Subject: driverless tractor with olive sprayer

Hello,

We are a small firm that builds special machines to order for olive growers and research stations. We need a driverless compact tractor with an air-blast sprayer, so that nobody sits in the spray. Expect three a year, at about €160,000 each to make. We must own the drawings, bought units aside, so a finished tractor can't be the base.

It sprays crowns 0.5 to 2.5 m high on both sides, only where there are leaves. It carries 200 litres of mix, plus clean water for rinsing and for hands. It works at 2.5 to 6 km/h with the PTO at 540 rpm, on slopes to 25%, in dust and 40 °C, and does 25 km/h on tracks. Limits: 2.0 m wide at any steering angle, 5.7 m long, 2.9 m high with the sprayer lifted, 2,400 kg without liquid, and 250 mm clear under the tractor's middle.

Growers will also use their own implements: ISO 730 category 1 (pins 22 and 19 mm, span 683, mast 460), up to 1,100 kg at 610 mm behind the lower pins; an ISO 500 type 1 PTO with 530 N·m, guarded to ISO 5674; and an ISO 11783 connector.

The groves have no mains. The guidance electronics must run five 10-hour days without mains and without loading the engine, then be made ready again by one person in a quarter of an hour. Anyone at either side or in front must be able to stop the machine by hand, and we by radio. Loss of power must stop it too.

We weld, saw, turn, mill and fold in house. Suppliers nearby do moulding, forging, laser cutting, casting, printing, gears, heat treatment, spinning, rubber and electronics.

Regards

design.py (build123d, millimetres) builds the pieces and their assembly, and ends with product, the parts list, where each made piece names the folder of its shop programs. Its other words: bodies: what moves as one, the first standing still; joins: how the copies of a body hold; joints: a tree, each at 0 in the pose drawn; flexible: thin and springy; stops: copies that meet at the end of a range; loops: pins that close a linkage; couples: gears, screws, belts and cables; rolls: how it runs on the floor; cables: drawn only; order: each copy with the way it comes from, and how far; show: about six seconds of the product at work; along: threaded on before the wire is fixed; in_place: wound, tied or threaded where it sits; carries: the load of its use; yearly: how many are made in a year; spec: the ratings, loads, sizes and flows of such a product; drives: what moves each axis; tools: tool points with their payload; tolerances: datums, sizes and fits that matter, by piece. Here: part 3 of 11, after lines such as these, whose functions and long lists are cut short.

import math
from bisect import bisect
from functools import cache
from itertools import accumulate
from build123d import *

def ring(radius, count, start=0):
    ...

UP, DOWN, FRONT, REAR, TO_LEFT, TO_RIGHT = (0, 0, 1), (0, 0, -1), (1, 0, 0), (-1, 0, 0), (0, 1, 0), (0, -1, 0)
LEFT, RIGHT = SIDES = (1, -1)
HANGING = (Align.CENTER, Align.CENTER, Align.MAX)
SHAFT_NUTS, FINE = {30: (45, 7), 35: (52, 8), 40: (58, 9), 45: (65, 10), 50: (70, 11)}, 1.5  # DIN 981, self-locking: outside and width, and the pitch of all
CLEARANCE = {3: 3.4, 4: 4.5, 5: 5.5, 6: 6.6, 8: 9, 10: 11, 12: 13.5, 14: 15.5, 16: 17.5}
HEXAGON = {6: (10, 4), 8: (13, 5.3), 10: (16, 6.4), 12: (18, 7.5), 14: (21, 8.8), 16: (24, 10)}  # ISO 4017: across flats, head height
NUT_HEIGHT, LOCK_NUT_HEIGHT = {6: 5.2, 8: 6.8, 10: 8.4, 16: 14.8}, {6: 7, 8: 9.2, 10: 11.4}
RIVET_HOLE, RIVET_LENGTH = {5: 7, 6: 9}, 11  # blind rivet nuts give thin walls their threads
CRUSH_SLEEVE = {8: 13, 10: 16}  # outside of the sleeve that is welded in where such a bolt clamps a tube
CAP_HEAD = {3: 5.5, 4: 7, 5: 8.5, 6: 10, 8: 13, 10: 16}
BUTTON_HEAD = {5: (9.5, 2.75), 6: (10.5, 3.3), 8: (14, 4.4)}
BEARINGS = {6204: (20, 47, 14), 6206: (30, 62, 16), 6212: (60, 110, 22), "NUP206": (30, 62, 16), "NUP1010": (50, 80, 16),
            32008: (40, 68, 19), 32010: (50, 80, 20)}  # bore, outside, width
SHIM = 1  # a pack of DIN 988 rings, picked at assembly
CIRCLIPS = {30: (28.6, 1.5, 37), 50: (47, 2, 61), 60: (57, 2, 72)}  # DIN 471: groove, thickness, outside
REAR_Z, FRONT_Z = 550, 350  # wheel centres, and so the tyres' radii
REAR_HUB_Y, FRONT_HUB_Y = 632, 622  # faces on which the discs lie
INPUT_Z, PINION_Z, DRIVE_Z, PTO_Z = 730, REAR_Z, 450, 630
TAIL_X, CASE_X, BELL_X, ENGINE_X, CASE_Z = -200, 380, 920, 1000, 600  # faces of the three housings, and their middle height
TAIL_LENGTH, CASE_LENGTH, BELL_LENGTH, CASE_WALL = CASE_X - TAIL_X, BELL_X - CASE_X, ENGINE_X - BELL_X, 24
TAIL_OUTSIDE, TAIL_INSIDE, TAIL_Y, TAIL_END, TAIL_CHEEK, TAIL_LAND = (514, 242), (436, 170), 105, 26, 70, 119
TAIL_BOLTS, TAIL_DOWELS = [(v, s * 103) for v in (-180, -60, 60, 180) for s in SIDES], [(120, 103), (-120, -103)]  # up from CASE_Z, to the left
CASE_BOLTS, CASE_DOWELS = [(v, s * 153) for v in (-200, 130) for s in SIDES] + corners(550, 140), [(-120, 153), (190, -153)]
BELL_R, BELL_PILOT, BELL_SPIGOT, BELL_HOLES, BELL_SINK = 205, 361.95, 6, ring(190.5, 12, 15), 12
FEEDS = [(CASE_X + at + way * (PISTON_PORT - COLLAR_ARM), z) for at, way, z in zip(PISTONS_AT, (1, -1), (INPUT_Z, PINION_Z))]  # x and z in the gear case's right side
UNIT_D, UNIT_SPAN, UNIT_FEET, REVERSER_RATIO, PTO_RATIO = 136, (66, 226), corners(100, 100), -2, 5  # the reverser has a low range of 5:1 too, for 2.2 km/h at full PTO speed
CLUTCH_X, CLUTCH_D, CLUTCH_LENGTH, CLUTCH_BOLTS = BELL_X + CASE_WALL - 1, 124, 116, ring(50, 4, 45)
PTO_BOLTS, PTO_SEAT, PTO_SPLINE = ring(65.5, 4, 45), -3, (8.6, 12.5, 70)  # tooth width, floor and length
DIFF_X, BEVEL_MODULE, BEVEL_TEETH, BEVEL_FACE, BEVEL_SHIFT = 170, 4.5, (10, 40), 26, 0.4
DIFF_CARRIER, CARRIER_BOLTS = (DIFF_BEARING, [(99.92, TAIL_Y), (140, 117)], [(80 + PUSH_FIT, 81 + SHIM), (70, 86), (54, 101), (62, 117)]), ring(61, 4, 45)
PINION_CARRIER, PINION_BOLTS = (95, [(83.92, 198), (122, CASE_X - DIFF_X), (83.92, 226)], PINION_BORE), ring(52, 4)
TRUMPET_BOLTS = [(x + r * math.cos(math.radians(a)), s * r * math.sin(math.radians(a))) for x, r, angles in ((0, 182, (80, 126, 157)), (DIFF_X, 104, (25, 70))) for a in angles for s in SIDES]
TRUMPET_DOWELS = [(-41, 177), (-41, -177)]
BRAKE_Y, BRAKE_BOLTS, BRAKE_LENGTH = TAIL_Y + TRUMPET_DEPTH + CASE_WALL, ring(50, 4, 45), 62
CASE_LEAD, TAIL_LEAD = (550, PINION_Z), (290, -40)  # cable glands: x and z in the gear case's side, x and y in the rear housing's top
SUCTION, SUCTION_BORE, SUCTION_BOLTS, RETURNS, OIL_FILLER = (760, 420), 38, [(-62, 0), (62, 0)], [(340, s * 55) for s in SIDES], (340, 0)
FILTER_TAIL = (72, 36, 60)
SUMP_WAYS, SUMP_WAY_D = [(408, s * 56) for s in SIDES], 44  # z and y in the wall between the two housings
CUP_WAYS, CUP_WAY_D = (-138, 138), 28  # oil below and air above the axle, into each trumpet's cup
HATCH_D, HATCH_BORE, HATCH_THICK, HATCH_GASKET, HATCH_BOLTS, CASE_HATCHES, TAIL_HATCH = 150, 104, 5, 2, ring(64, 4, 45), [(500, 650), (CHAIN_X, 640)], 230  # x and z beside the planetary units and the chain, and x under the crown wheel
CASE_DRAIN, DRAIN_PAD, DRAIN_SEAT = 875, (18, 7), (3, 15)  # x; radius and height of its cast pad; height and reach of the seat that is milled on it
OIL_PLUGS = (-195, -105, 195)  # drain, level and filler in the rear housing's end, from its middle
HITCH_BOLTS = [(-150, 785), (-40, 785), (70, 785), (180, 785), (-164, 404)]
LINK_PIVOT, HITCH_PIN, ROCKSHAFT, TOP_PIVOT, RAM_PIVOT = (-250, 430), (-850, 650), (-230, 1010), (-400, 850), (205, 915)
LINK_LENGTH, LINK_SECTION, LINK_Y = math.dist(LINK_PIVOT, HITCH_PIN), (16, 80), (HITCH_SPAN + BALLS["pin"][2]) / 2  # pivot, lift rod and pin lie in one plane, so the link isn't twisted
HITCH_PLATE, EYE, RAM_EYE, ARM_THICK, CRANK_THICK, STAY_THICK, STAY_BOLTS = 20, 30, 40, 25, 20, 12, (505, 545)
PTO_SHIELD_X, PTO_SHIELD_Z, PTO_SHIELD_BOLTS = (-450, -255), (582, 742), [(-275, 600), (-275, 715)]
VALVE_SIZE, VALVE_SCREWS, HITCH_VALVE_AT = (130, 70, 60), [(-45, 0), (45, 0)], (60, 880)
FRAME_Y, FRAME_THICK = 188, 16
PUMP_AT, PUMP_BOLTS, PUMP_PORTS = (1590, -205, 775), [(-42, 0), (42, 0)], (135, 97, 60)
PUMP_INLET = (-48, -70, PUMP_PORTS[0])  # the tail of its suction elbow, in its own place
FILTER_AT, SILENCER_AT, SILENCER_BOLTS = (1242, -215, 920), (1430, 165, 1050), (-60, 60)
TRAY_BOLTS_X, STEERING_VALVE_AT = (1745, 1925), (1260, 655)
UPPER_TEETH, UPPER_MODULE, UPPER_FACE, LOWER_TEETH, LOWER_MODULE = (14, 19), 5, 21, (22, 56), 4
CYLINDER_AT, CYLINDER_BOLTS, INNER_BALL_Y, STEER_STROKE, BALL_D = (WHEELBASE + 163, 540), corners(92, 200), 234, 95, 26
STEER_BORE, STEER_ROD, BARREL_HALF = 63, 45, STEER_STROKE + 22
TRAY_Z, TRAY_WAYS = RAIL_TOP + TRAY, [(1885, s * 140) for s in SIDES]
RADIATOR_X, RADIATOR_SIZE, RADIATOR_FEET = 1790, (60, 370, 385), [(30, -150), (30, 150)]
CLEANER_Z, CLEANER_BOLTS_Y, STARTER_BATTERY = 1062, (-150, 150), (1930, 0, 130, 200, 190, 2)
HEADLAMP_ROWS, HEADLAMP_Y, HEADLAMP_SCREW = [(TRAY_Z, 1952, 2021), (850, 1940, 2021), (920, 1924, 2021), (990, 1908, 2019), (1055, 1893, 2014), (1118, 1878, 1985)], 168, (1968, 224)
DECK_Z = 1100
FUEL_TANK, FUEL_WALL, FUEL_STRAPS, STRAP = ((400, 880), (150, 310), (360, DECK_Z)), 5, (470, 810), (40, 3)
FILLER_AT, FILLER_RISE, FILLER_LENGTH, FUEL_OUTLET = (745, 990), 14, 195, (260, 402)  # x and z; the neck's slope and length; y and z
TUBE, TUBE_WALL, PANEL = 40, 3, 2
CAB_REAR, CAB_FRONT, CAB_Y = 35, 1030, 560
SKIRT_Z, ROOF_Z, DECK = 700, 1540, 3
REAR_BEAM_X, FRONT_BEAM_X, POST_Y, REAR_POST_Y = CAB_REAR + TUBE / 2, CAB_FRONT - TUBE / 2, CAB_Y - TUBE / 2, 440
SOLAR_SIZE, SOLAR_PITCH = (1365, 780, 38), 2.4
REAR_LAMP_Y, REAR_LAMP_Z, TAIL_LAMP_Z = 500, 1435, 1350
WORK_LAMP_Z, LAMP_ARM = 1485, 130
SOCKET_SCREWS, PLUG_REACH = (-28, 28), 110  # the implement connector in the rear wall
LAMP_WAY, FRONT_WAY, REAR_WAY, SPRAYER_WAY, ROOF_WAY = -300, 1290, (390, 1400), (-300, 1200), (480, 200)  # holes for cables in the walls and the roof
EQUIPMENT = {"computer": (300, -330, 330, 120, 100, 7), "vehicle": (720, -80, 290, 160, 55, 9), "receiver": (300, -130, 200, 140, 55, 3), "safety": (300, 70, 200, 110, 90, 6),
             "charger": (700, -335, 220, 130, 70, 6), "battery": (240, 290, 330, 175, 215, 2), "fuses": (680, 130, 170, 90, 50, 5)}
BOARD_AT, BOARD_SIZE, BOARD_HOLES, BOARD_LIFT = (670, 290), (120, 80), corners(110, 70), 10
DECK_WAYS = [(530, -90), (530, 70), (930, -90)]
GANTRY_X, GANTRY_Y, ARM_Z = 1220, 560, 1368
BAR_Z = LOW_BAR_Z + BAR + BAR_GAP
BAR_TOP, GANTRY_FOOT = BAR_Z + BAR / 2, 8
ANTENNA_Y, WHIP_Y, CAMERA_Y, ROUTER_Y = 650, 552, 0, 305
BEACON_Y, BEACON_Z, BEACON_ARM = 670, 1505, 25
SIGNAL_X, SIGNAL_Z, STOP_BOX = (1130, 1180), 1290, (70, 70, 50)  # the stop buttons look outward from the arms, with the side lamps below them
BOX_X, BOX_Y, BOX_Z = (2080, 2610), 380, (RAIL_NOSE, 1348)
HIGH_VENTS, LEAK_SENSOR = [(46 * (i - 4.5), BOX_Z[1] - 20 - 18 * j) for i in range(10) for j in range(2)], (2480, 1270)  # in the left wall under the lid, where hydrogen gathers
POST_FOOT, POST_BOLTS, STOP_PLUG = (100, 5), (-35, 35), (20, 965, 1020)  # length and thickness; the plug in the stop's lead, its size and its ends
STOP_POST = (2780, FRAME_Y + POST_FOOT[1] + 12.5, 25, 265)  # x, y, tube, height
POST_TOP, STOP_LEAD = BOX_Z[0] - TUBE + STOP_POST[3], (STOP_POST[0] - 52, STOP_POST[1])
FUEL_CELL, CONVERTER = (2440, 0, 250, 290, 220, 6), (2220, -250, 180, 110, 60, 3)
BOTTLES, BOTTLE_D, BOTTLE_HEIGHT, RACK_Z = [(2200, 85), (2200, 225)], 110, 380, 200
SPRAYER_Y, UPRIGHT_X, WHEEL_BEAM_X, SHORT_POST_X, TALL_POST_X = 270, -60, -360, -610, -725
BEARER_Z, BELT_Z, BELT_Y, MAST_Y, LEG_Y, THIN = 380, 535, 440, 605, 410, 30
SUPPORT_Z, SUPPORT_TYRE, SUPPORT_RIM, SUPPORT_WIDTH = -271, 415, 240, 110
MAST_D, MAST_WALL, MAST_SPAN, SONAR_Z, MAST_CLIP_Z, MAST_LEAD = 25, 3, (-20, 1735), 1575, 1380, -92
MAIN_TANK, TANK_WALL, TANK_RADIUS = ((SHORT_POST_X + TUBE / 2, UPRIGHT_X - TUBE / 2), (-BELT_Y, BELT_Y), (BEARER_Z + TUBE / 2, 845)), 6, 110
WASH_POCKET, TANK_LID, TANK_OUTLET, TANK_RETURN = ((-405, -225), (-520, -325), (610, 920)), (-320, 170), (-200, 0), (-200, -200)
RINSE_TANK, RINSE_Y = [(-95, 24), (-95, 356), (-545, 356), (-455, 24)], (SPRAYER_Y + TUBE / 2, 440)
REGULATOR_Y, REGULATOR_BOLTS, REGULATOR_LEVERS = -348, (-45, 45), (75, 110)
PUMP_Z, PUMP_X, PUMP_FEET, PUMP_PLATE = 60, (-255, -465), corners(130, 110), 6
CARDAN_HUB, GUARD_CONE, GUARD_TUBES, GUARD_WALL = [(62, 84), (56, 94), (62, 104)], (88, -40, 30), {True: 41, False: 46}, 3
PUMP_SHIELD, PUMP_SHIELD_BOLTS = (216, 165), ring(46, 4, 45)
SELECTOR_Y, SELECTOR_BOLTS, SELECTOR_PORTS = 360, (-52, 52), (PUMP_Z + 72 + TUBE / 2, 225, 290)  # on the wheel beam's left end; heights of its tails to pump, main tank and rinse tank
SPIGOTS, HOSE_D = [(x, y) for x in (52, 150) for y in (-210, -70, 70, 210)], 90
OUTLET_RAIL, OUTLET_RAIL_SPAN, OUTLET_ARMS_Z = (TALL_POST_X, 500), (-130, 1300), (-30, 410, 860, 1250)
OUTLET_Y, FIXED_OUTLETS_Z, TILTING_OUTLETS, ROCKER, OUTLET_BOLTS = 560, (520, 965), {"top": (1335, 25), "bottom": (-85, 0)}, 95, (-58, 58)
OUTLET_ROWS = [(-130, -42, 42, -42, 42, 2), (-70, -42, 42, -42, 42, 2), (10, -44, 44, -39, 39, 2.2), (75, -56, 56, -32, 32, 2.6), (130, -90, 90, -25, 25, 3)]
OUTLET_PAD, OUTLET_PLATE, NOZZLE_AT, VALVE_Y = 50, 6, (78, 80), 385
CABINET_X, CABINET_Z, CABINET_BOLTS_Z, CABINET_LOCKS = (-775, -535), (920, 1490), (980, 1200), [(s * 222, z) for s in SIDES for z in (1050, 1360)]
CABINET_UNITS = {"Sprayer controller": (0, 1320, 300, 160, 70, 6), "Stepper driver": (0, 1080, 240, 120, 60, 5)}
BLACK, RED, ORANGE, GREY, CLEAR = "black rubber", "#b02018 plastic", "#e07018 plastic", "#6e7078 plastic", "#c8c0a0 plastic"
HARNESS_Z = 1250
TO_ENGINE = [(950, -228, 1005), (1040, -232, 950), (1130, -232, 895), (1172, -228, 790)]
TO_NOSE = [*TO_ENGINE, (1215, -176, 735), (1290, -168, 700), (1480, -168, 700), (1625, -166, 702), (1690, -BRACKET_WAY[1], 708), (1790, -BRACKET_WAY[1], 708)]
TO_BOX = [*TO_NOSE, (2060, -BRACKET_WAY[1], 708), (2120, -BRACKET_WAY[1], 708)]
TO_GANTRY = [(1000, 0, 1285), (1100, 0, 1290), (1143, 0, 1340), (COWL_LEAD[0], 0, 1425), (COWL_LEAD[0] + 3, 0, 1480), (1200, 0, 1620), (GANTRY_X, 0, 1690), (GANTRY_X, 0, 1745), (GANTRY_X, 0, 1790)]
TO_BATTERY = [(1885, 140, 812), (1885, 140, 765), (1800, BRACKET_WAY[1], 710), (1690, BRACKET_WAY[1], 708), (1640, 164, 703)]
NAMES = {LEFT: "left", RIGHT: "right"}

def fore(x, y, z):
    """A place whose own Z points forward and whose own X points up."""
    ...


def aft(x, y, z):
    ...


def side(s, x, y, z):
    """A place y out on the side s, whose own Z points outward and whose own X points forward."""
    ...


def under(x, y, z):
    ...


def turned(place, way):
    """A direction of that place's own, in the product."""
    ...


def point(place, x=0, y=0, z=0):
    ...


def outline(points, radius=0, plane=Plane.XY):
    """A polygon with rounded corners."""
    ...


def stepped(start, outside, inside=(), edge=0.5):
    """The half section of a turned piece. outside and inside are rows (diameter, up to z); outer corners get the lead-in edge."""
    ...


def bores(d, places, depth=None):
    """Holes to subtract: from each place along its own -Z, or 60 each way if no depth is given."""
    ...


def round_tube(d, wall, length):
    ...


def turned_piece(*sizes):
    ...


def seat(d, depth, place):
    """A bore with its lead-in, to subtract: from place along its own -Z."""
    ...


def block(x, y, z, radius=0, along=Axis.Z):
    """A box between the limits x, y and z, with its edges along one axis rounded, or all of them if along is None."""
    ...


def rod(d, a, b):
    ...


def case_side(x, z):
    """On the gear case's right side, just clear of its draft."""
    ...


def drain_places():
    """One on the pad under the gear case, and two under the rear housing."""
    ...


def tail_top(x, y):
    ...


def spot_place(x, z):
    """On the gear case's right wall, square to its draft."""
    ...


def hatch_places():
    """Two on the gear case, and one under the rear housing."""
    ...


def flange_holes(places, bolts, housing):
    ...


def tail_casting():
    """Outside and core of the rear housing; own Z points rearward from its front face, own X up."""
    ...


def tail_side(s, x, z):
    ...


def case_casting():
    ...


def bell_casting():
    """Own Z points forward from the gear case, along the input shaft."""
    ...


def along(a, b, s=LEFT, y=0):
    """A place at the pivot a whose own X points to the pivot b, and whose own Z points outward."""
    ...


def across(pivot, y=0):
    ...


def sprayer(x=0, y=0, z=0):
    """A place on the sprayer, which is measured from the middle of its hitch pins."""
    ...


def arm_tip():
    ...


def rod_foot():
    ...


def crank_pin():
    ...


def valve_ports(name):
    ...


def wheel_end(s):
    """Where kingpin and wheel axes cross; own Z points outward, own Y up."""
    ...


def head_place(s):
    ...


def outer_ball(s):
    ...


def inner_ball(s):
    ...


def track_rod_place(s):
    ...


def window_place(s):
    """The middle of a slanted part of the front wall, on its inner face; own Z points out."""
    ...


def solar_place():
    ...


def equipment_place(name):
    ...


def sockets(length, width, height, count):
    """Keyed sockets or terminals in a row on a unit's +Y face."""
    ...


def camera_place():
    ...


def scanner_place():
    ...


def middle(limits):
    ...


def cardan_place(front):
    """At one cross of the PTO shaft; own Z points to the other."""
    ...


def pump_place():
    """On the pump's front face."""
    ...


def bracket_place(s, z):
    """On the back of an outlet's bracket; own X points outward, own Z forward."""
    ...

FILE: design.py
def rocker_place(s, name):
    """On the back of a tilting outlet's rocker; own Y points up it."""
    z, dip = TILTING_OUTLETS[name]
    return bracket_place(s, z) * Rot(0, 0, 90 - 90 * s - s * dip) * Pos(0, 0, -9 - OUTLET_PLATE)


def outlet_places():
    """All eight, from the top down on the left and then on the right."""
    tilting = lambda s, name: rocker_place(s, name) * Pos(0, ROCKER) * Rot(0, 0, 90 - 90 * s)
    return [place * Pos(0, 0, -OUTLET_PAD) for s in SIDES for place in (tilting(s, "top"), *(bracket_place(s, z) for z in FIXED_OUTLETS_Z[::-1]), tilting(s, "bottom"))]


def nozzle_places():
    return [Plane((NOZZLE_AT[0], s * NOZZLE_AT[1], 0), FRONT, (0, s, 0)).location for s in SIDES]


def cabinet_unit_place(name):
    y, z = CABINET_UNITS[name][:2]
    return Plane((CABINET_X[0] + 2, y, z), TO_RIGHT, FRONT).location


def regulator_spindles():
    return [Pos(12, 0, 120), *(fore(36, y, 70) for y in REGULATOR_LEVERS)]


def selector_place():
    return sprayer(WHEEL_BEAM_X, SELECTOR_Y, -TUBE / 2)


def cable(d, finish, *way):
    """way: points and places, on the chassis until the name of another body comes. At a place, the cable lies along its own Z."""
    body, rows = "chassis", []
    for item in way:
        if isinstance(item, str):
            body = item
        else:
            rows.append((body, item))
    spots = [Vector(point(item) if isinstance(item, Location) else item) for _, item in rows]
    legs = [(b - a).normalized() for a, b in zip(spots, spots[1:])]
    through = []
    for k, (body, item) in enumerate(rows):
        heading = (legs[max(k - 1, 0)] + legs[min(k, len(legs) - 1)]).normalized()
        if isinstance(item, Location):
            heading = Vector(turned(item, UP)) * (1 if k == 0 else -1)
        through.append([body, tuple(spots[k]), tuple(heading)])
    return {"d": d, "finish": finish, "through": through}


def beside(run, x=0, y=0, z=0):
    return [(a + x, b + y, c + z) for a, b, c in run]


def on_sprayer(*spots):
    return [point(sprayer(), *spot) for spot in spots]


def socket(place, unit, k):
    return place * sockets(*unit[2:])[k] * Pos(0, 0, 12)


def lead(name, k):
    """From a socket of a unit on the deck up to the harness."""
    plug = socket(equipment_place(name), EQUIPMENT[name], k)
    x, y, z = point(plug)
    return [plug, (x, y + 32, z + 32), (x, y + 30, HARNESS_Z - 45)]


def terminal(x, y):
    """From a plug on the interface board up to the harness."""
    plug = Pos(BOARD_AT[0] + x, BOARD_AT[1] + y, DECK_Z + DECK + BOARD_LIFT + 1.6)
    return [plug, point(plug, z=90)]


def down(hole, k):
    """Through the k-th place of a hole in the deck."""
    x, y = (a + b for a, b in zip(DECK_WAYS[hole], ring(16, 9)[k]))
    return [(x - 35, y, HARNESS_Z - 30), (x, y, DECK_Z + 40), (x, y, DECK_Z), (x, y, DECK_Z - 25)]


def link(d, finish, a, b):
    """A cable between two leads."""
    return cable(d, finish, *a, tuple((Vector(a[-1]) + Vector(b[-1])) / 2 + Vector(0, 0, 45)), *b[::-1])


def to_gantry(start, k, y, *end):
    """Up the middle, along inside the sensor bar, and out of its back at y."""
    s, (dx, dy) = math.copysign(1, y), ring(5.5, 6)[k]
    inside = [(GANTRY_X - 10, s * 45, BAR_Z), (GANTRY_X - 13, s * 90, BAR_Z), (GANTRY_X - 13, y - s * 70, BAR_Z), (GANTRY_X - 12, y - s * 35, BAR_Z)] if abs(y) > 100 else [(GANTRY_X, y / 2, BAR_Z)]
    return cable(5, BLACK, *start, *beside(TO_GANTRY, dx, dy), *inside, (GANTRY_X - 21, y - s * 2, BAR_Z), (GANTRY_X - 34, y, BAR_Z), *end)


def corner_cables(s):
    """Stop button, lamps and beacon of one side."""
    hole = window_place(s) * Pos(0, LAMP_WAY)
    out = [*lead("vehicle", 7), (930, s * 345, 1420), point(hole, z=-15), point(hole, z=20)]
    back = [*lead("vehicle", 6), (420, s * 200, 1380), (70, s * REAR_WAY[0], REAR_WAY[1]), (5, s * REAR_WAY[0], REAR_WAY[1])]
    lamp_x = CAB_REAR - PANEL - LAMP_ARM - 1.5
    return [cable(6, BLACK, *lead("safety", 1 + (s > 0)), *down(2, 2 if s > 0 else 7), (940, s * 260, 990), (965, s * 430, 760), (1010, s * 470, 680), (1075, s * 500, 740), (1060, s * 575, 1100),
                  (1062, s * 610, 1320), aft(middle(SIGNAL_X) - STOP_BOX[0] / 2, s * 610, ARM_Z)),
            cable(5, BLACK, *out, (1082, s * 440, 1470), (1052, s * 490, 1482), side(-s, CAB_FRONT + 14, 11 - POST_Y, WORK_LAMP_Z)),
            cable(5, BLACK, *out, (1110, s * 470, 1420), (1088, s * 510, 1325), (1078, s * 595, 1295), aft(middle(SIGNAL_X) - 45, s * 625, SIGNAL_Z)),
            cable(5, BLACK, *back, (lamp_x, s * 430, 1425), side(-s, lamp_x - 10, 11 - REAR_LAMP_Y, REAR_LAMP_Z)),
            cable(5, BLACK, *back, (lamp_x + 20, s * 400, 1365), side(-s, lamp_x - 22, 55 - REAR_LAMP_Y, TAIL_LAMP_Z)),
            cable(6, BLACK, *lead("vehicle", 5), *down(2, 4 + (s > 0)), *beside(TO_NOSE, 0, 6, -s * 4), *[(1850, -60, 730), (1870, 90, 730)] * (s > 0), (1885, s * 148, 765), (1886, s * 148, 815),
                  (1925, s * 142, 880), side(-s, 1965, -HEADLAMP_Y, 890)),
            *[cable(5, BLACK, *out, (1170, 520, 1470), (1175, 620, 1545), side(RIGHT, GANTRY_X, 22 - BEACON_Y, BEACON_Z + 72))] * (s > 0)]


def ports_of(name, place):
    return [place * Pos(u, 0, VALVE_SIZE[2] + 18) for u in valve_ports(name)]


def valve_coil(place, way):
    return place * Plane((way * (VALVE_SIZE[0] / 2 + 48), 0, 34), z_dir=(way, 0, 0)).location


def tractor_cables():
    steering, (gears, hitch) = side(RIGHT, STEERING_VALVE_AT[0], FRAME_Y + FRAME_THICK, STEERING_VALVE_AT[1]), (side(s, HITCH_VALVE_AT[0], TAIL_Y + HITCH_PLATE, HITCH_VALVE_AT[1]) for s in SIDES)
    cell, converter, battery = Pos(*FUEL_CELL[:2], BOX_Z[0] + PANEL), Pos(*CONVERTER[:2], BOX_Z[0] + PANEL), Pos(*STARTER_BATTERY[:2], TRAY_Z)
    ram, steer, lift, shift = along(RAM_PIVOT, crank_pin()), ports_of("steering", steering), ports_of("hitch", hitch), ports_of("transmission", gears)
    suction, delivery = aft(*PUMP_AT) * aft(*PUMP_INLET), [side(RIGHT, PUMP_AT[0] - z, 62 - PUMP_AT[1], PUMP_AT[2]) for z in PUMP_PORTS[1:]]
    feeds, returns, cooler = [case_side(*f) * Pos(0, 0, 24) for f in FEEDS], [tail_top(*r) * Pos(0, 0, 24) for r in RETURNS], [side(RIGHT, RADIATOR_X + 30, RADIATOR_SIZE[1] / 2, z) for z in (850, 885)]
    return [
        # 12 V: starter, earths, start wire, alternator, fuse box, and the board's lines
        cable(10, RED, socket(battery, STARTER_BATTERY, 0), (1898, 136, 832), *beside(TO_BATTERY, 0, -6), (1430, 168, 705), (1385, 180, 770), fore(1330, 180, 792)),
        cable(10, BLACK, socket(battery, STARTER_BATTERY, 1), (1925, 146, 845), *beside(TO_BATTERY, 0, 6)[:-1], (1645, 175, 722), side(LEFT, 1590, 150, 745)),
        cable(5, RED, *lead("vehicle", 4), *down(2, 2), (965, -20, 1005), (1040, 90, 1000), (1115, 165, 950), Pos(1150, 186, 882)),
        cable(8, RED, aft(1520, 190, 890), (1400, 200, 880), fore(1250, 186, 858)),
        cable(10, RED, aft(1130, 186, 858), (1108, 150, 915), (1040, 80, 985), (960, -40, 1020), *down(2, 1)[::-1], (800, 150, HARNESS_Z), *lead("fuses", 4)[::-1]),
        cable(8, BLACK, under(FRONT_BEAM_X, -130, DECK_Z - TUBE), (FRONT_BEAM_X + 20, -135, 1005), side(LEFT, 1055, -FRAME_Y, 985)),
        link(6, RED, lead("fuses", 0), terminal(-42, 31)), link(8, RED, lead("fuses", 3), lead("vehicle", 8)), link(6, BLACK, lead("computer", 1), lead("fuses", 2)),
        link(8, BLACK, terminal(38, 31), lead("vehicle", 0)), link(6, BLACK, terminal(-25, 31), lead("safety", 5)),
        cable(6, BLACK, *terminal(-42, -31), *down(2, 0), *beside(TO_ENGINE[:2], 0, -8, 12), (1150, -244, 965), (1330, -235, 965), side(RIGHT, 1400, 205, 900)),
        cable(6, BLACK, *terminal(-25, -31), *down(1, 0), (420, 110, 980), (270, 170, 914), valve_coil(gears, 1)),
        *(cable(6, BLACK, *terminal(31 + 8 * k, -31), *down(2, 3), *beside(TO_ENGINE[:3], 0, -9, -12), (1135, -245, 780), *run, valve_coil(steering, k))
          for k, run in ((-1, [(1110, -240, 690)]), (1, [(1260, -250, 715), (1405, -242, 695)]))),
        # Vehicle controller: governor, valves, and the sensors of the rams and gearboxes
        cable(7, BLACK, *lead("vehicle", 4), *down(2, 8), *beside(TO_ENGINE[:2], 0, 8, 20), (1150, -232, 980), (1400, -225, 980), side(RIGHT, 1460, 205, 910)),
        cable(5, BLACK, *lead("vehicle", 4), *down(2, 6), *beside(TO_NOSE, 0, 0, 7), (1930, -100, 690), "front axle", Pos(CYLINDER_AT[0], -50, CYLINDER_AT[1] + STEER_BORE / 2 + 5)),
        cable(7, BLACK, *lead("vehicle", 2), *down(0, 4), (400, -150, 980), (250, -162, 890), valve_coil(hitch, 1)),
        cable(7, BLACK, *lead("vehicle", 2), *down(1, 4), (300, 175, 1010), (0, 175, 965), (-90, 165, 915), valve_coil(gears, -1)),
        cable(5, BLACK, *lead("vehicle", 3), *down(0, 3), (330, -70, 1025), (120, -40, 1030), "ram barrel", ram * side(LEFT, 170, 47.5, 0)),
        cable(7, BLACK, *lead("vehicle", 3), *down(0, 6), (540, -175, 950), (550, -215, 640), (CASE_LEAD[0], -195, CASE_LEAD[1] + 14), (CASE_LEAD[0], -165, CASE_LEAD[1]), (CASE_LEAD[0], -135, CASE_LEAD[1]), side(RIGHT, CASE_LEAD[0], UNIT_D / 2 - 4, CASE_LEAD[1])),
        cable(7, BLACK, *lead("vehicle", 3), *down(0, 5), (400, -60, 1010), (TAIL_LEAD[0] + 12, TAIL_LEAD[1], 945), (*TAIL_LEAD, 895), (*TAIL_LEAD, 860), (*TAIL_LEAD, 810), Pos(*TAIL_LEAD, INPUT_Z + 50)),
        # 24 V: fuel cell with its hydrogen, valves and leak sensor, solar panel, battery and consumers
        cable(10, RED, socket(cell, FUEL_CELL, 0), (2338, 200, 880), (2298, 160, 895), (2292, -80, 900), (2275, -140, 872), socket(converter, CONVERTER, 2)),
        cable(10, BLACK, socket(cell, FUEL_CELL, 1), (2362, 228, 900), (2296, 178, 925), (2288, -60, 925), (2195, -130, 895), socket(converter, CONVERTER, 0)),
        cable(10, ORANGE, *lead("charger", 5), *down(2, 5), *beside(TO_BOX, 0, -5, -3), (2220, -105, 745), (2240, -90, 815), (2238, -95, 858), (2225, -140, 875), socket(converter, CONVERTER, 1)),
        *(cable(6, CLEAR, fore(x + 22, y, BOX_Z[0] + 420), (x + 130, y, BOX_Z[0] + 380), (2422 + 36 * k, 215, 960), socket(cell, FUEL_CELL, k + 2)) for k, (x, y) in enumerate(BOTTLES)),
        *(cable(5, BLACK, side(LEFT, x, y + 52, BOX_Z[0] + 420), (x + 60, y + 80, BOX_Z[0] + 400), (2440, 270, 1060), (2494, 215, 940), socket(cell, FUEL_CELL, 4)) for x, y in BOTTLES),
        cable(5, BLACK, under(LEAK_SENSOR[0], BOX_Y - PANEL - 12, LEAK_SENSOR[1] - 30), (2520, 300, 1000), socket(cell, FUEL_CELL, 5)),
        cable(6, BLACK, solar_place() * under(640, -250, SOLAR_SIZE[2] - 8), *(point(solar_place(), 640, y, z) for y, z in ((-170, -4), (50, -32), (270, -4))), solar_place() * under(640, 350, SOLAR_SIZE[2] - 8)),
        cable(8, ORANGE, solar_place() * under(130, 200, 8), (*ROOF_WAY, ROOF_Z + 15), (*ROOF_WAY, ROOF_Z - 30), (600, -100, 1360), *lead("charger", 2)[::-1]),
        *(cable(10, finish, *lead("charger", k), (480, 100, 1340), (300, 330, 1365), (222 + 36 * k, 420, 1290), *lead("battery", k)[1::-1]) for k, finish in enumerate((RED, BLACK))),
        link(8, ORANGE, lead("charger", 3), lead("computer", 6)), link(6, ORANGE, lead("charger", 4), lead("safety", 4)),
        # Data
        link(6, BLACK, lead("computer", 5), lead("vehicle", 1)), link(6, BLACK, lead("computer", 0), lead("receiver", 1)),
        cable(7, BLACK, *lead("computer", 4), *down(2, 6), *beside(TO_BOX, 0, 5, -4), (2420, -130, 750), (2720, -110, 765), (2790, -70, 660), (2830, -40, 530), (2915, -25, 500), scanner_place() * under(-25, -25, -99)),
        cable(6, BLACK, *lead("safety", 3), *down(2, 4), *beside(TO_BOX, 0, 0, 7), (2420, -90, 765), (2620, 120, 755), (2705, 212, 775),
              *((*STOP_LEAD, z) for z in (860, 930, *STOP_PLUG[1:], 1055)), aft(STOP_POST[0] - STOP_BOX[0] / 2, STOP_POST[1], POST_TOP + 24)),
        *(to_gantry(lead("receiver", 1 + s), 3 * (s > 0), s * 600, (1160, s * 625, BAR_Z + 5), under(GANTRY_X - 32, s * ANTENNA_Y, BAR_TOP)) for s in SIDES),
        *(to_gantry(lead(*start), k, s * 600, (1160, s * 575, BAR_Z + 30), aft(GANTRY_X - 20, s * WHIP_Y, BAR_TOP + 14)) for s, k, start in ((LEFT, 1, ("safety", 0)), (RIGHT, 4, ("receiver", 1)))),
        to_gantry(lead("computer", 2), 5, -60, (1150, -45, BAR_Z + 50), (1150, -10, BAR_Z + 140), camera_place() * aft(-14, 0, 44)),
        to_gantry(lead("computer", 3), 2, 240, (1155, 205, BAR_Z), (1160, 170, BAR_Z + 40), side(RIGHT, GANTRY_X - 35, 93 - ROUTER_Y, BAR_TOP + 29)),
        *corner_cables(LEFT), *corner_cables(RIGHT),
        # Oil. Sump -> filter -> pump; 19 l/min -> steering valve -> cooler -> transmission valve -> sump; 37 l/min -> hitch valve -> sump
        cable(48, BLACK, spot_place(*SUCTION) * fore(*FILTER_TAIL), (1100, -235, 462), (1340, -270, 520), suction),
        cable(14, BLACK, delivery[1], (1495, -350, 745), (1360, -355, 690), steer[3]),
        cable(14, BLACK, steer[0], (1225, -335, 720), (1330, -285, 845), (1500, -262, 855), (1700, -235, 852), (1795, -228, 850), cooler[0]),
        cable(14, BLACK, cooler[1], (1795, -228, 885), (1700, -235, 885), (1500, -255, 880), (1300, -272, 875), (1110, -232, 845), (900, -200, 900), (620, -10, 905), (330, 115, 915), (200, 245, 900), shift[5]),
        cable(14, BLACK, shift[4], (135, 265, 925), (290, 135, 965), (338, 62, 945), returns[0]),
        cable(14, BLACK, delivery[0], (1470, -335, 800), (1300, -335, 775), (1120, -300, 690), (850, -250, 660), (380, -240, 830), (180, -270, 880), lift[2]),
        cable(14, BLACK, lift[0], (75, -285, 935), (290, -135, 970), (338, -62, 945), returns[1]),
        cable(10, BLACK, shift[0], (40, 275, 985), (300, 125, 1000), (600, -150, 930), (FEEDS[0][0] - 15, -205, 790), feeds[0]),
        cable(10, BLACK, shift[1], (65, 275, 975), (310, 125, 985), (580, -165, 905), (FEEDS[1][0] - 35, -215, 640), feeds[1]),
        *(cable(12, BLACK, steer[1 + (s > 0)], (1330, -338, 625 - s * 7), (1470, -325, 612 - s * 7), (1700, -240, 600 - s * 7), (2060, -232, 612 - s * 7), (2160, -170 + 30 * s, 590), *[(2180, 70, 565)] * (s > 0), "front axle",
                fore(CYLINDER_AT[0] + 52, s * CYLINDER_BOLTS[0][1], CYLINDER_AT[1])) for s in SIDES),
        cable(12, BLACK, lift[1], (105, -255, 940), (205, -150, 1012), (175, -45, 1035), "ram barrel", ram * side(LEFT, 70, 62, 0)),
        cable(8, BLACK, shift[6], (190, 250, 935), (340, 125, 940), (700, 105, 920), (900, 125, 935), (978, 215, 860), (985, 230, 640), (984, 175, 475), side(LEFT, CLUTCH_X + 40, 80, DRIVE_Z)),
        cable(8, BLACK, shift[3], (115, 270, 820), (DIFF_X, 262, 690), Pos(DIFF_X, BRAKE_Y + 35, PINION_Z + 62)),
        cable(8, BLACK, shift[2], (100, 270, 960), (300, 110, 945), (310, -140, 930), (200, -250, 720), Pos(DIFF_X, -BRAKE_Y - 35, PINION_Z + 62)),
        # Fuel, water and air
        cable(10, BLACK, fore(FUEL_TANK[0][1] + 20, *FUEL_OUTLET), (945, 258, 460), (945, 255, 720), (945, 190, 945), (950, -130, 965), (965, -218, 945), (1045, -232, 915), (1150, -228, 932), aft(FILTER_AT[0] - 26, FILTER_AT[1], 934)),
        cable(32, BLACK, fore(1600, 10, 1085), (1670, 90, 1150), aft(RADIATOR_X, 160, 1140)), cable(32, BLACK, fore(1645, -112, 850), aft(RADIATOR_X, -158, 812)),
        cable(36, BLACK, side(RIGHT, 1892, 128, CLEANER_Z - 15), (1875, -166, 1036), (1862, -202, 1030), (1820, -212, 1028), (1750, -210, 1022), fore(1660, -150, 998)),
    ]


def sprayer_cables(s):
    """Air, liquid and current for one side's four outlets."""
    w, spot = NAMES[s], lambda x, y, z: point(sprayer(), x, s * y, z)
    outlets, bodies = outlet_places()[4 * (s < 0):][:4], [f"{w} top outlet", "sprayer", "sprayer", f"{w} bottom outlet"]
    air = [[(-895, 70, 613), (-900, 70, 1000), (-885, 100, 1400), (-845, 270, 1530)], [(-797, 70, 613), (-835, 105, 830), (-822, 260, 965)],
           [(-797, 210, 613), (-900, 215, 790), (-1030, 290, 690), (-960, 350, 540)], [(-895, 210, 613), (-905, 300, 770), (-900, 450, 640), (-905, 440, 300), (-890, 370, 70)]]

    def from_cabinet(name, k, y):
        plug = socket(sprayer() * cabinet_unit_place(name), CABINET_UNITS[name], k)
        return ["sprayer", plug, *[spot(-690, 130, 1170)] * (name == "Sprayer controller"), spot(-615, y, 965), spot(-600, y, 935), spot(-600, y, 905), spot(-640, 255, 880)]

    out = [cable(1.5, "steel", "sprayer", spot(UPRIGHT_X, MAST_Y - MAST_D / 2, MAST_SPAN[1] - 15), spot(UPRIGHT_X, 60, BELT_Z + TUBE / 2)),
           cable(5, BLACK, *from_cabinet("Sprayer controller", 1 if s > 0 else 4, 90)[:-1], spot(-520, 250, 875), spot(-170, 540, 900), spot(-96, MAST_Y, 1050), *(spot(MAST_LEAD, MAST_Y, z) for z in (1200, MAST_CLIP_Z, 1480)),
                 sprayer() * under(UPRIGHT_X - 55, s * MAST_Y, SONAR_Z - 33))]
    for k, (place, body, z) in enumerate(zip(outlets, bodies, OUTLET_ARMS_Z[::-1])):
        foot, *rest = air[k]
        valve = z + THIN / 2 + 13
        out += [cable(HOSE_D, GREY, "sprayer", sprayer(foot[0], s * foot[1], foot[2]), *(spot(*p) for p in rest), body, place * aft(OUTLET_ROWS[0][0], 0, 0)),
                cable(5, BLACK, *from_cabinet("Sprayer controller", 0 if s > 0 else 5, 180), spot(-660, 325, (880 + valve) / 2 + 25), sprayer() * fore(TALL_POST_X + 40, s * VALVE_Y, valve + 35)),
                cable(10, BLACK, "sprayer", sprayer(UPRIGHT_X, REGULATOR_Y, BELT_Z + TUBE / 2) * side(LEFT, 16, 125, 70), *on_sprayer((-25, -160, 600), (-18, -110, 480), (-40, -40, 385), (-150, s * 60, 345), (-560, s * 190, 330)),
                      spot(-650, 312, 330), spot(-662, 314, 385 if z > 330 else 270), spot(-670, 312, valve + (15 if z < 330 else -15)), sprayer() * side(-s, TALL_POST_X, 52 - VALVE_Y, valve))]
        out += [cable(8, BLACK, "sprayer", sprayer() * side(s, TALL_POST_X, VALVE_Y + 52, valve), spot(-752, 455, valve), body, point(place, -120, 0, 58), point(place, -100, 0.75 * nozzle.position.Y, 45), point(place * nozzle, -110, 0, 20), place * nozzle * aft(-22, 0, 22))
                for nozzle in nozzle_places()]
    for k, (z, _) in enumerate(TILTING_OUTLETS.values()):
        out.append(cable(6, BLACK, *from_cabinet("Stepper driver", k if s > 0 else 4 - k, 90), spot(-648, 345, (880 + z) / 2), spot(-660, 385, z + 40 * (2 * k - 1)), bracket_place(s, z) * aft(-120, 0, 74)))
    return out


def sprayer_feeds():
    controller, driver = (socket(sprayer() * cabinet_unit_place(name), CABINET_UNITS[name], k) for name, k in (("Sprayer controller", 2), ("Stepper driver", 2)))
    return [
        cable(14, BLACK, *lead("fuses", 1), (560, 30, 1290), (300, -220, 1270), (130, -290, 1225), fore(CAB_REAR - PANEL + 20, *SPRAYER_WAY)),
        cable(14, BLACK, aft(CAB_REAR - PANEL - PLUG_REACH, *SPRAYER_WAY), (-330, -290, 1130), "sprayer",
              *on_sprayer((130, -150, 700), (-30, -60, 860), (-420, -20, 878), (-575, 0, 875), (-600, 0, 915), (-610, 0, 965), (-680, 20, 1160)), controller),
        cable(8, BLACK, "sprayer", socket(sprayer() * cabinet_unit_place("Sprayer controller"), CABINET_UNITS["Sprayer controller"], 3), *on_sprayer((-685, -20, 1160), (-685, 0, 985), (-725, 0, 965)), driver),
        cable(25, CLEAR, "sprayer", sprayer() * under(*TANK_OUTLET, MAIN_TANK[2][0] - 25), *on_sprayer((-190, 85, 255), (-170, 250, 210)), selector_place() * fore(62, 0, SELECTOR_PORTS[1])),
        cable(25, CLEAR, "sprayer", selector_place() * side(RIGHT, 60, 44, SELECTOR_PORTS[0]), sprayer() * side(LEFT, middle(PUMP_X) + 60, 150, PUMP_Z + 72)),
        cable(16, BLACK, "sprayer", sprayer() * side(RIGHT, middle(PUMP_X) + 60, 150, PUMP_Z + 72), *on_sprayer((-230, -210, 180), (-30, -215, 270), (-4, -340, 370)),
              sprayer(UPRIGHT_X, REGULATOR_Y, BELT_Z + TUBE / 2) * under(56, -10, -100)),
        cable(16, CLEAR, "sprayer", sprayer(UPRIGHT_X, REGULATOR_Y, BELT_Z + TUBE / 2) * Pos(16, 48, 90), *on_sprayer((-50, -280, 790), (-110, -235, 905), (-180, -205, 925)), sprayer(*TANK_RETURN, MAIN_TANK[2][1] + 20)),
        cable(16, CLEAR, "sprayer", sprayer() * side(LEFT, -200, 20 - RINSE_Y[0], 70), *on_sprayer((-212, -165, 150), (-255, -60, 255), (-285, 180, 315), (-320, 320, 335)), selector_place() * Pos(0, 0, SELECTOR_PORTS[2])),
        cable(4, "steel", point(cardan_place(True), GUARD_CONE[0], 0, 26), (-500, 125, 585), (-470, 125, 560), side(LEFT, PTO_SHIELD_X[0] + 12, TAIL_Y, PTO_SHIELD_Z[0] + 14)),
        cable(4, "steel", "sprayer", point(cardan_place(False), GUARD_CONE[0], 0, 26), *on_sprayer((-50, 125, 30), (-75, 135, 0)), pump_place() * side(RIGHT, -30, PUMP_SHIELD[0] / 2, PUMP_SHIELD[1] - 15)),
    ]


def hinge(name, on, at, axis, **more):
    """Each joint bears the name of the body that it moves."""
    return {"name": name, "type": "hinge", "on": on, "moves": name, "at": tuple(at), "axis": axis, **more}


def slide(name, on, at, axis, travel):
    return {**hinge(name, on, at, axis, range=travel), "type": "slide"}


def geared(follows, drive, ratio, *between, **more):
    return {"follows": follows, "drive": drive, "ratio": ratio, "between": list(between), **more}


def side_joints(s):
    w, up = NAMES[s], turned(head_place(s), UP)
    return [hinge(f"{w} rear wheel", "chassis", (0, s * REAR_HUB_Y, REAR_Z), TO_LEFT, **({"after": {"rockshaft": 0, "steering rod": 0}} if s == RIGHT else {})),
            hinge(f"{w} kingpin shaft", "front axle", point(wheel_end(s)), up),
            hinge(f"{w} swivel", "front axle", point(wheel_end(s)), up, range=[-55, 55]),
            hinge(f"{w} front wheel", f"{w} swivel", point(wheel_end(s), z=122), TO_LEFT),
            {**hinge(f"{w} track rod", "steering rod", point(inner_ball(s)), turned(track_rod_place(s), FRONT), range=[-32, 32]), "type": "ball"},
            hinge(f"{w} lift rod", "rockshaft", across(arm_tip(), s * LINK_Y), TO_LEFT, range=[-60, 60]),
            hinge(f"{w} lower link", "chassis", across(LINK_PIVOT, s * LINK_Y), TO_LEFT, range=[-45, 20])]


def sprayer_joints(s):
    w = NAMES[s]
    return [hinge(f"{w} support wheel", "sprayer", point(sprayer(WHEEL_BEAM_X, s * (LEG_Y + 125), SUPPORT_Z)), TO_LEFT),
            *(hinge(f"{w} {level} outlet", "sprayer", point(bracket_place(s, z), z=20), turned(sprayer(), (s, 0, 0)), range=[-15, 15]) for level, (z, _) in TILTING_OUTLETS.items())]


def outlets_at(angle):
    return {f"{w} {level} outlet": angle for w in NAMES.values() for level in TILTING_OUTLETS}


def side_loops(s):
    w = NAMES[s]
    return [{"type": "ball", "between": [f"{w} track rod", f"{w} swivel"], "at": point(outer_ball(s)), "axis": UP},
            {"between": [f"{w} lift rod", f"{w} lower link"], "at": across(rod_foot(), s * LINK_Y), "axis": TO_LEFT}]


def front_gears(s):
    """Ratios with the wheels straight; in steering the hub gear also rolls on its pinion, which the differential takes up."""
    w, k = NAMES[s], 1 + (s == RIGHT)
    return [geared(f"{w} kingpin shaft", "front differential", s * UPPER_TEETH[0] / UPPER_TEETH[1], f"Kingpin gear-{k}", f"Half shaft gear-{k}"),
            geared(f"{w} front wheel", f"{w} kingpin shaft", s * LOWER_TEETH[0] / LOWER_TEETH[1], f"Hub gear-{k}", f"Hub pinion-{k}", unit=True)]


@cache
def make_bolt(d, length):
    flats, head = HEXAGON[d]
    with BuildPart() as p:
        with BuildSketch():
            RegularPolygon(flats / 2, 6, major_radius=False)
        extrude(amount=head)
        Cylinder(d / 2, length, align=HANGING)
    return p.part


@cache
def make_cap_screw(d, length):
    with BuildPart() as p:
        revolve(stepped(-length, [(d, 0), (CAP_HEAD[d], d)], edge=0), Axis.Z)
        with BuildSketch(Plane.XY.offset(d)):
            RegularPolygon(0.41 * d, 6, major_radius=False)
        extrude(amount=-0.55 * d, mode=Mode.SUBTRACT)
    return p.part


@cache
def make_button_screw(d, length):
    across, head = BUTTON_HEAD[d]
    with BuildPart() as p:
        revolve(outline([(0, -length), (d / 2, -length), (d / 2, 0), (across / 2, 0), (across / 2, 0.3 * head), (0.4 * d, head), (0, head)], plane=Plane.XZ), Axis.Z)
        with BuildSketch(Plane.XY.offset(head)):
            RegularPolygon(0.3 * d, 6, major_radius=False)
        extrude(amount=-0.6 * head, mode=Mode.SUBTRACT)
    return p.part


@cache
def make_nut(d):
    with BuildPart() as p:
        with BuildSketch():
            RegularPolygon(HEXAGON[d][0] / 2, 6, major_radius=False)
            Circle(d / 2, mode=Mode.SUBTRACT)
        extrude(amount=NUT_HEIGHT[d])
        if d in LOCK_NUT_HEIGHT:
            add(round_tube(0.85 * HEXAGON[d][0], (0.85 * HEXAGON[d][0] - d) / 2, LOCK_NUT_HEIGHT[d]))
    return p.part


@cache
def make_ring(bore, outside, width):
    """A washer, lip seal or circlip."""
    return round_tube(outside, (outside - bore) / 2, width)


@cache
def make_lip_seal(shaft_d, seat_d, width):
    return make_ring(shaft_d - 0.3, seat_d + 0.2, width)


@cache
def make_o_ring(bore, cord):
    with BuildPart() as p:
        Torus((bore + cord) / 2, cord / 2)
    return p.part


@cache
def make_rivet_nut(d):
    return turned_piece(-RIVET_LENGTH, [(RIVET_HOLE[d] + 0.08, 0)], [(d, 0)], 0)


@cache
def make_crush_sleeve(d, length):
    return make_ring(CLEARANCE[d], CRUSH_SLEEVE[d], length)


@cache
def make_grommet(hole, wall, tail=0, blind=False):
    """Squeezed in its hole, with a lip behind the wall; a tank's outlet has a tail for the hose."""
    bore = hole - (6 if hole > 20 else 4)
    rows = [(hole + 2, -wall - 0.5), (hole + 0.8, 0), (hole + 8, 2.5), *[(hole, tail)] * bool(tail)]
    return turned_piece(-wall - 3, rows, [(bore, 0), (0, 2.5)] if blind else [(bore, rows[-1][1])], 0)


@cache
def make_stud(d, bore, inside, outside):
    """A screw plug, cable gland or hose stud: 12 of thread, a hexagon, and what reaches further in and out, each as (diameter, length)."""
    with BuildPart() as p:
        with BuildSketch():
            RegularPolygon(d / 2 + 3, 6, major_radius=False)
        extrude(amount=7)
        Cylinder(d / 2, 12, align=HANGING)
        add([rod(size, (0, 0, 0), (0, 0, way * length)) for way, (size, length) in ((-1, inside), (1, outside)) if length])
        if bore:
            Cylinder(bore / 2, 200, mode=Mode.SUBTRACT)
    return p.part


@cache
def make_circlip(size):
    groove, thick, outside = CIRCLIPS[size]
    with BuildPart() as p:
        add(make_ring(groove, outside, thick))
        with Locations((size / 2, 0)):
            Box(size / 2, 3, 10, mode=Mode.SUBTRACT)
    return p.part

@cache
def make_shaft_nut(d):
    """A slotted lock nut; its nose, at z = 0, touches a bearing's inner ring only."""
    outside, width = SHAFT_NUTS[d]
    with BuildPart() as p:
        revolve(stepped(0, [(d + 8, 1), (outside, width)], [(d, width)], 0), Axis.Z)
        with PolarLocations(outside / 2, 4):
            Box(5, 6, 30, mode=Mode.SUBTRACT)
    return p.part


def make_shim(size):
    """Behind a bearing's cup, or under a pinion's head."""
    return make_ring(*((40.1, 48) if size == 40 else (size - 8, size - 0.2)), SHIM)


@cache
def make_dowel():
    return turned_piece(0, [(10, 24)], (), 1)


@cache
def make_set_screw(length):
    return turned_piece(-length, [(8, 0)], [(0, -3), (4, 0)], 0)


@cache
def make_end_cap(d, width):
    return turned_piece(0, [(d + 0.08, width)], [(d - 6, width - 2), (0, width)])


@cache
def make_drain_cap():
    """It closes the lowest point of a swivel case."""
    return turned_piece(0, [(110.08, 12)], [(12, 12)])


@cache
def make_shoulder_screw(d, length):
    """A ground pivot bolt, class 12.9, with an M16 end; the origin is under the head."""
    with BuildPart() as p:
        revolve(stepped(-length - 18, [(16, -length), (d, 0), (d + 12, 12)]), Axis.Z)
        with BuildSketch(Plane.XY.offset(12)):
            RegularPolygon(5, 6, major_radius=False)
        extrude(amount=-8, mode=Mode.SUBTRACT)
    return p.part


@cache
def make_bearing_ring(number, inner):
    bore, outside, width = BEARINGS[number]
    land, track, play = bore + 0.3 * (outside - bore), bore + 0.7 * (outside - bore), 0.1 * (not inner)
    race = [(land + 2 * play, 0.3 * width - play), (track + 2 * play, 0.7 * width + play), (land + 2 * play, width)]
    with BuildPart() as p:
        revolve(stepped(0, race, [(bore - 0.02, width)]) if inner else stepped(0, [(outside + 0.02, width)], race), Axis.Z)
    return p.part


@cache
def make_spacer(length):
    """A hexagon spacer M6, male below and female above."""
    with BuildPart() as p:
        with BuildSketch():
            RegularPolygon(6.5, 6, major_radius=False)
        extrude(amount=length)
        Cylinder(3, 8, align=HANGING)
        add(bores(6, [(0, 0, length)], 16), mode=Mode.SUBTRACT)
    return p.part


@cache
def make_rear_housing():
    outside, room = tail_casting()
    with BuildPart() as p:
        add(outside)
        add(room, mode=Mode.SUBTRACT)
        add([block((-258, 258), sorted((s * TAIL_Y, s * 150)), (TAIL_CHEEK, TAIL_LENGTH + 50), 40, Axis.Y) for s in SIDES], mode=Mode.SUBTRACT)
        add([block((-300, 300), sorted((s * TAIL_LAND, s * 150)), (-1, 112)) for s in SIDES], mode=Mode.SUBTRACT)
        add(bores(12, [under(*b, 0) for b in TAIL_BOLTS], 30) + bores(10, [under(*d, 0) for d in TAIL_DOWELS], 12.5), mode=Mode.SUBTRACT)
        for s in SIDES:
            add([seat(100, 20, tail_side(s, DIFF_X, PINION_Z)), seat(80, 16, tail_side(s, 0, REAR_Z)), *bores(70, [tail_side(s, 0, REAR_Z)], 20)], mode=Mode.SUBTRACT)
            add(bores(12, [tail_side(s, x, REAR_Z + v) for x, v in TRUMPET_BOLTS], 28) + bores(10, [tail_side(s, x, REAR_Z + v) for x, v in TRUMPET_DOWELS], 12.5), mode=Mode.SUBTRACT)
            add(bores(CUP_WAY_D, [tail_side(s, 0, REAR_Z + v) for v in CUP_WAYS], 20), mode=Mode.SUBTRACT)
            add(bores(8, [tail_side(s, DIFF_X + x, PINION_Z + v) for x, v in CARRIER_BOLTS], 20) + bores(16, [tail_side(s, *b) for b in HITCH_BOLTS], 25), mode=Mode.SUBTRACT)
        pto = Pos(PTO_Z - CASE_Z, 0, TAIL_LENGTH)
        add(bores(151, [pto], -PTO_SEAT) + [seat(112.08, TAIL_END, pto * Pos(0, 0, PTO_SEAT)), seat(62, TAIL_END, (INPUT_Z - CASE_Z, 0, TAIL_LENGTH))], mode=Mode.SUBTRACT)
        add(bores(12, [(v, 0, TAIL_LENGTH) for v in OIL_PLUGS], TAIL_END) + bores(8, [pto * Pos(b) for b in PTO_BOLTS], TAIL_END), mode=Mode.SUBTRACT)
        add([hole for d, spots in ((20, [TAIL_LEAD]), (18, RETURNS), (24, [OIL_FILLER])) for hole in bores(d, [fore(TAIL_INSIDE[0] / 2, y, CASE_X - x) for x, y in spots])], mode=Mode.SUBTRACT)
        here = aft(CASE_X, 0, CASE_Z)
        add(flange_holes(hatch_places()[2:], HATCH_BOLTS, here) + bores(12, [here.inverse() * plug for plug in drain_places()[1:]], 45), mode=Mode.SUBTRACT)
    return p.part


@cache
def make_gear_case():
    outside, room = case_casting()
    back = lambda z, v=0, y=0: (z - CASE_Z + v, y, CASE_LENGTH)
    with BuildPart() as p:
        add(outside)
        add(room, mode=Mode.SUBTRACT)
        add([seat(62, 16, back(INPUT_Z)), seat(84, CASE_WALL, back(PINION_Z)), seat(47, 14, back(DRIVE_Z))] + bores(52, [back(INPUT_Z)]) + bores(38, [back(DRIVE_Z)]), mode=Mode.SUBTRACT)
        add(bores(CLEARANCE[12], [back(CASE_Z, *b) for b in TAIL_BOLTS]) + bores(10.05, [back(CASE_Z, *d) for d in TAIL_DOWELS], 14), mode=Mode.SUBTRACT)
        add(bores(CLEARANCE[10], [back(z, *f) for z in (INPUT_Z, PINION_Z) for f in UNIT_FEET]) + bores(8, [back(PINION_Z, *b) for b in PINION_BOLTS]), mode=Mode.SUBTRACT)
        add(bores(CLEARANCE[12], CASE_BOLTS) + bores(10.05, CASE_DOWELS) + bores(SUMP_WAY_D, [back(z, 0, y) for z, y in SUMP_WAYS], CASE_WALL + 4), mode=Mode.SUBTRACT)
        ports = (20, [CASE_LEAD]), (18, FEEDS)
        add([hole for d, spots in ports for hole in bores(d, [side(RIGHT, z - CASE_Z, 130, BELL_X - x) for x, z in spots])], mode=Mode.SUBTRACT)
        here = aft(BELL_X, 0, CASE_Z)
        add(flange_holes(hatch_places()[:2], HATCH_BOLTS, here) + flange_holes([spot_place(*SUCTION)], SUCTION_BOLTS, here), mode=Mode.SUBTRACT)
        drain = here.inverse() * drain_places()[0]
        add([drain * block((-25, DRAIN_SEAT[1]), (-25, 25), (0, 10)), *bores(12, [drain], 20)], mode=Mode.SUBTRACT)
    return p.part


@cache
def make_bell_housing():
    face = lambda z, v=0, y=0: under(z - INPUT_Z + v, -y, 0)
    with BuildPart() as p:
        add(bell_casting()[0])
        add([seat(62, 16, face(z)) for z in (INPUT_Z, PINION_Z, DRIVE_Z)] + bores(52, [face(INPUT_Z), face(DRIVE_Z)]) + bores(52, [face(PINION_Z)], 18), mode=Mode.SUBTRACT)
        add(bores(12, [face(CASE_Z, *b) for b in CASE_BOLTS], CASE_WALL) + bores(10, [face(CASE_Z, *d) for d in CASE_DOWELS], 12.5), mode=Mode.SUBTRACT)
        add(Pos(0, 0, BELL_LENGTH) * make_ring(BELL_PILOT - 0.05, 2 * BELL_R, BELL_SPIGOT), mode=Mode.SUBTRACT)
        add(bores(CLEARANCE[10], [under(*b, 0) for b in BELL_HOLES], BELL_LENGTH) + bores(17.5, [under(*b, 0) for b in BELL_HOLES], BELL_SINK), mode=Mode.SUBTRACT)
        clutch = Pos(DRIVE_Z - INPUT_Z, 0, CLUTCH_X - BELL_X)
        add(bores(CLUTCH_D + 2, [clutch * Pos(0, 0, 5)], 5) + bores(8, [clutch * Pos(b) for b in CLUTCH_BOLTS], 17), mode=Mode.SUBTRACT)
    return p.part
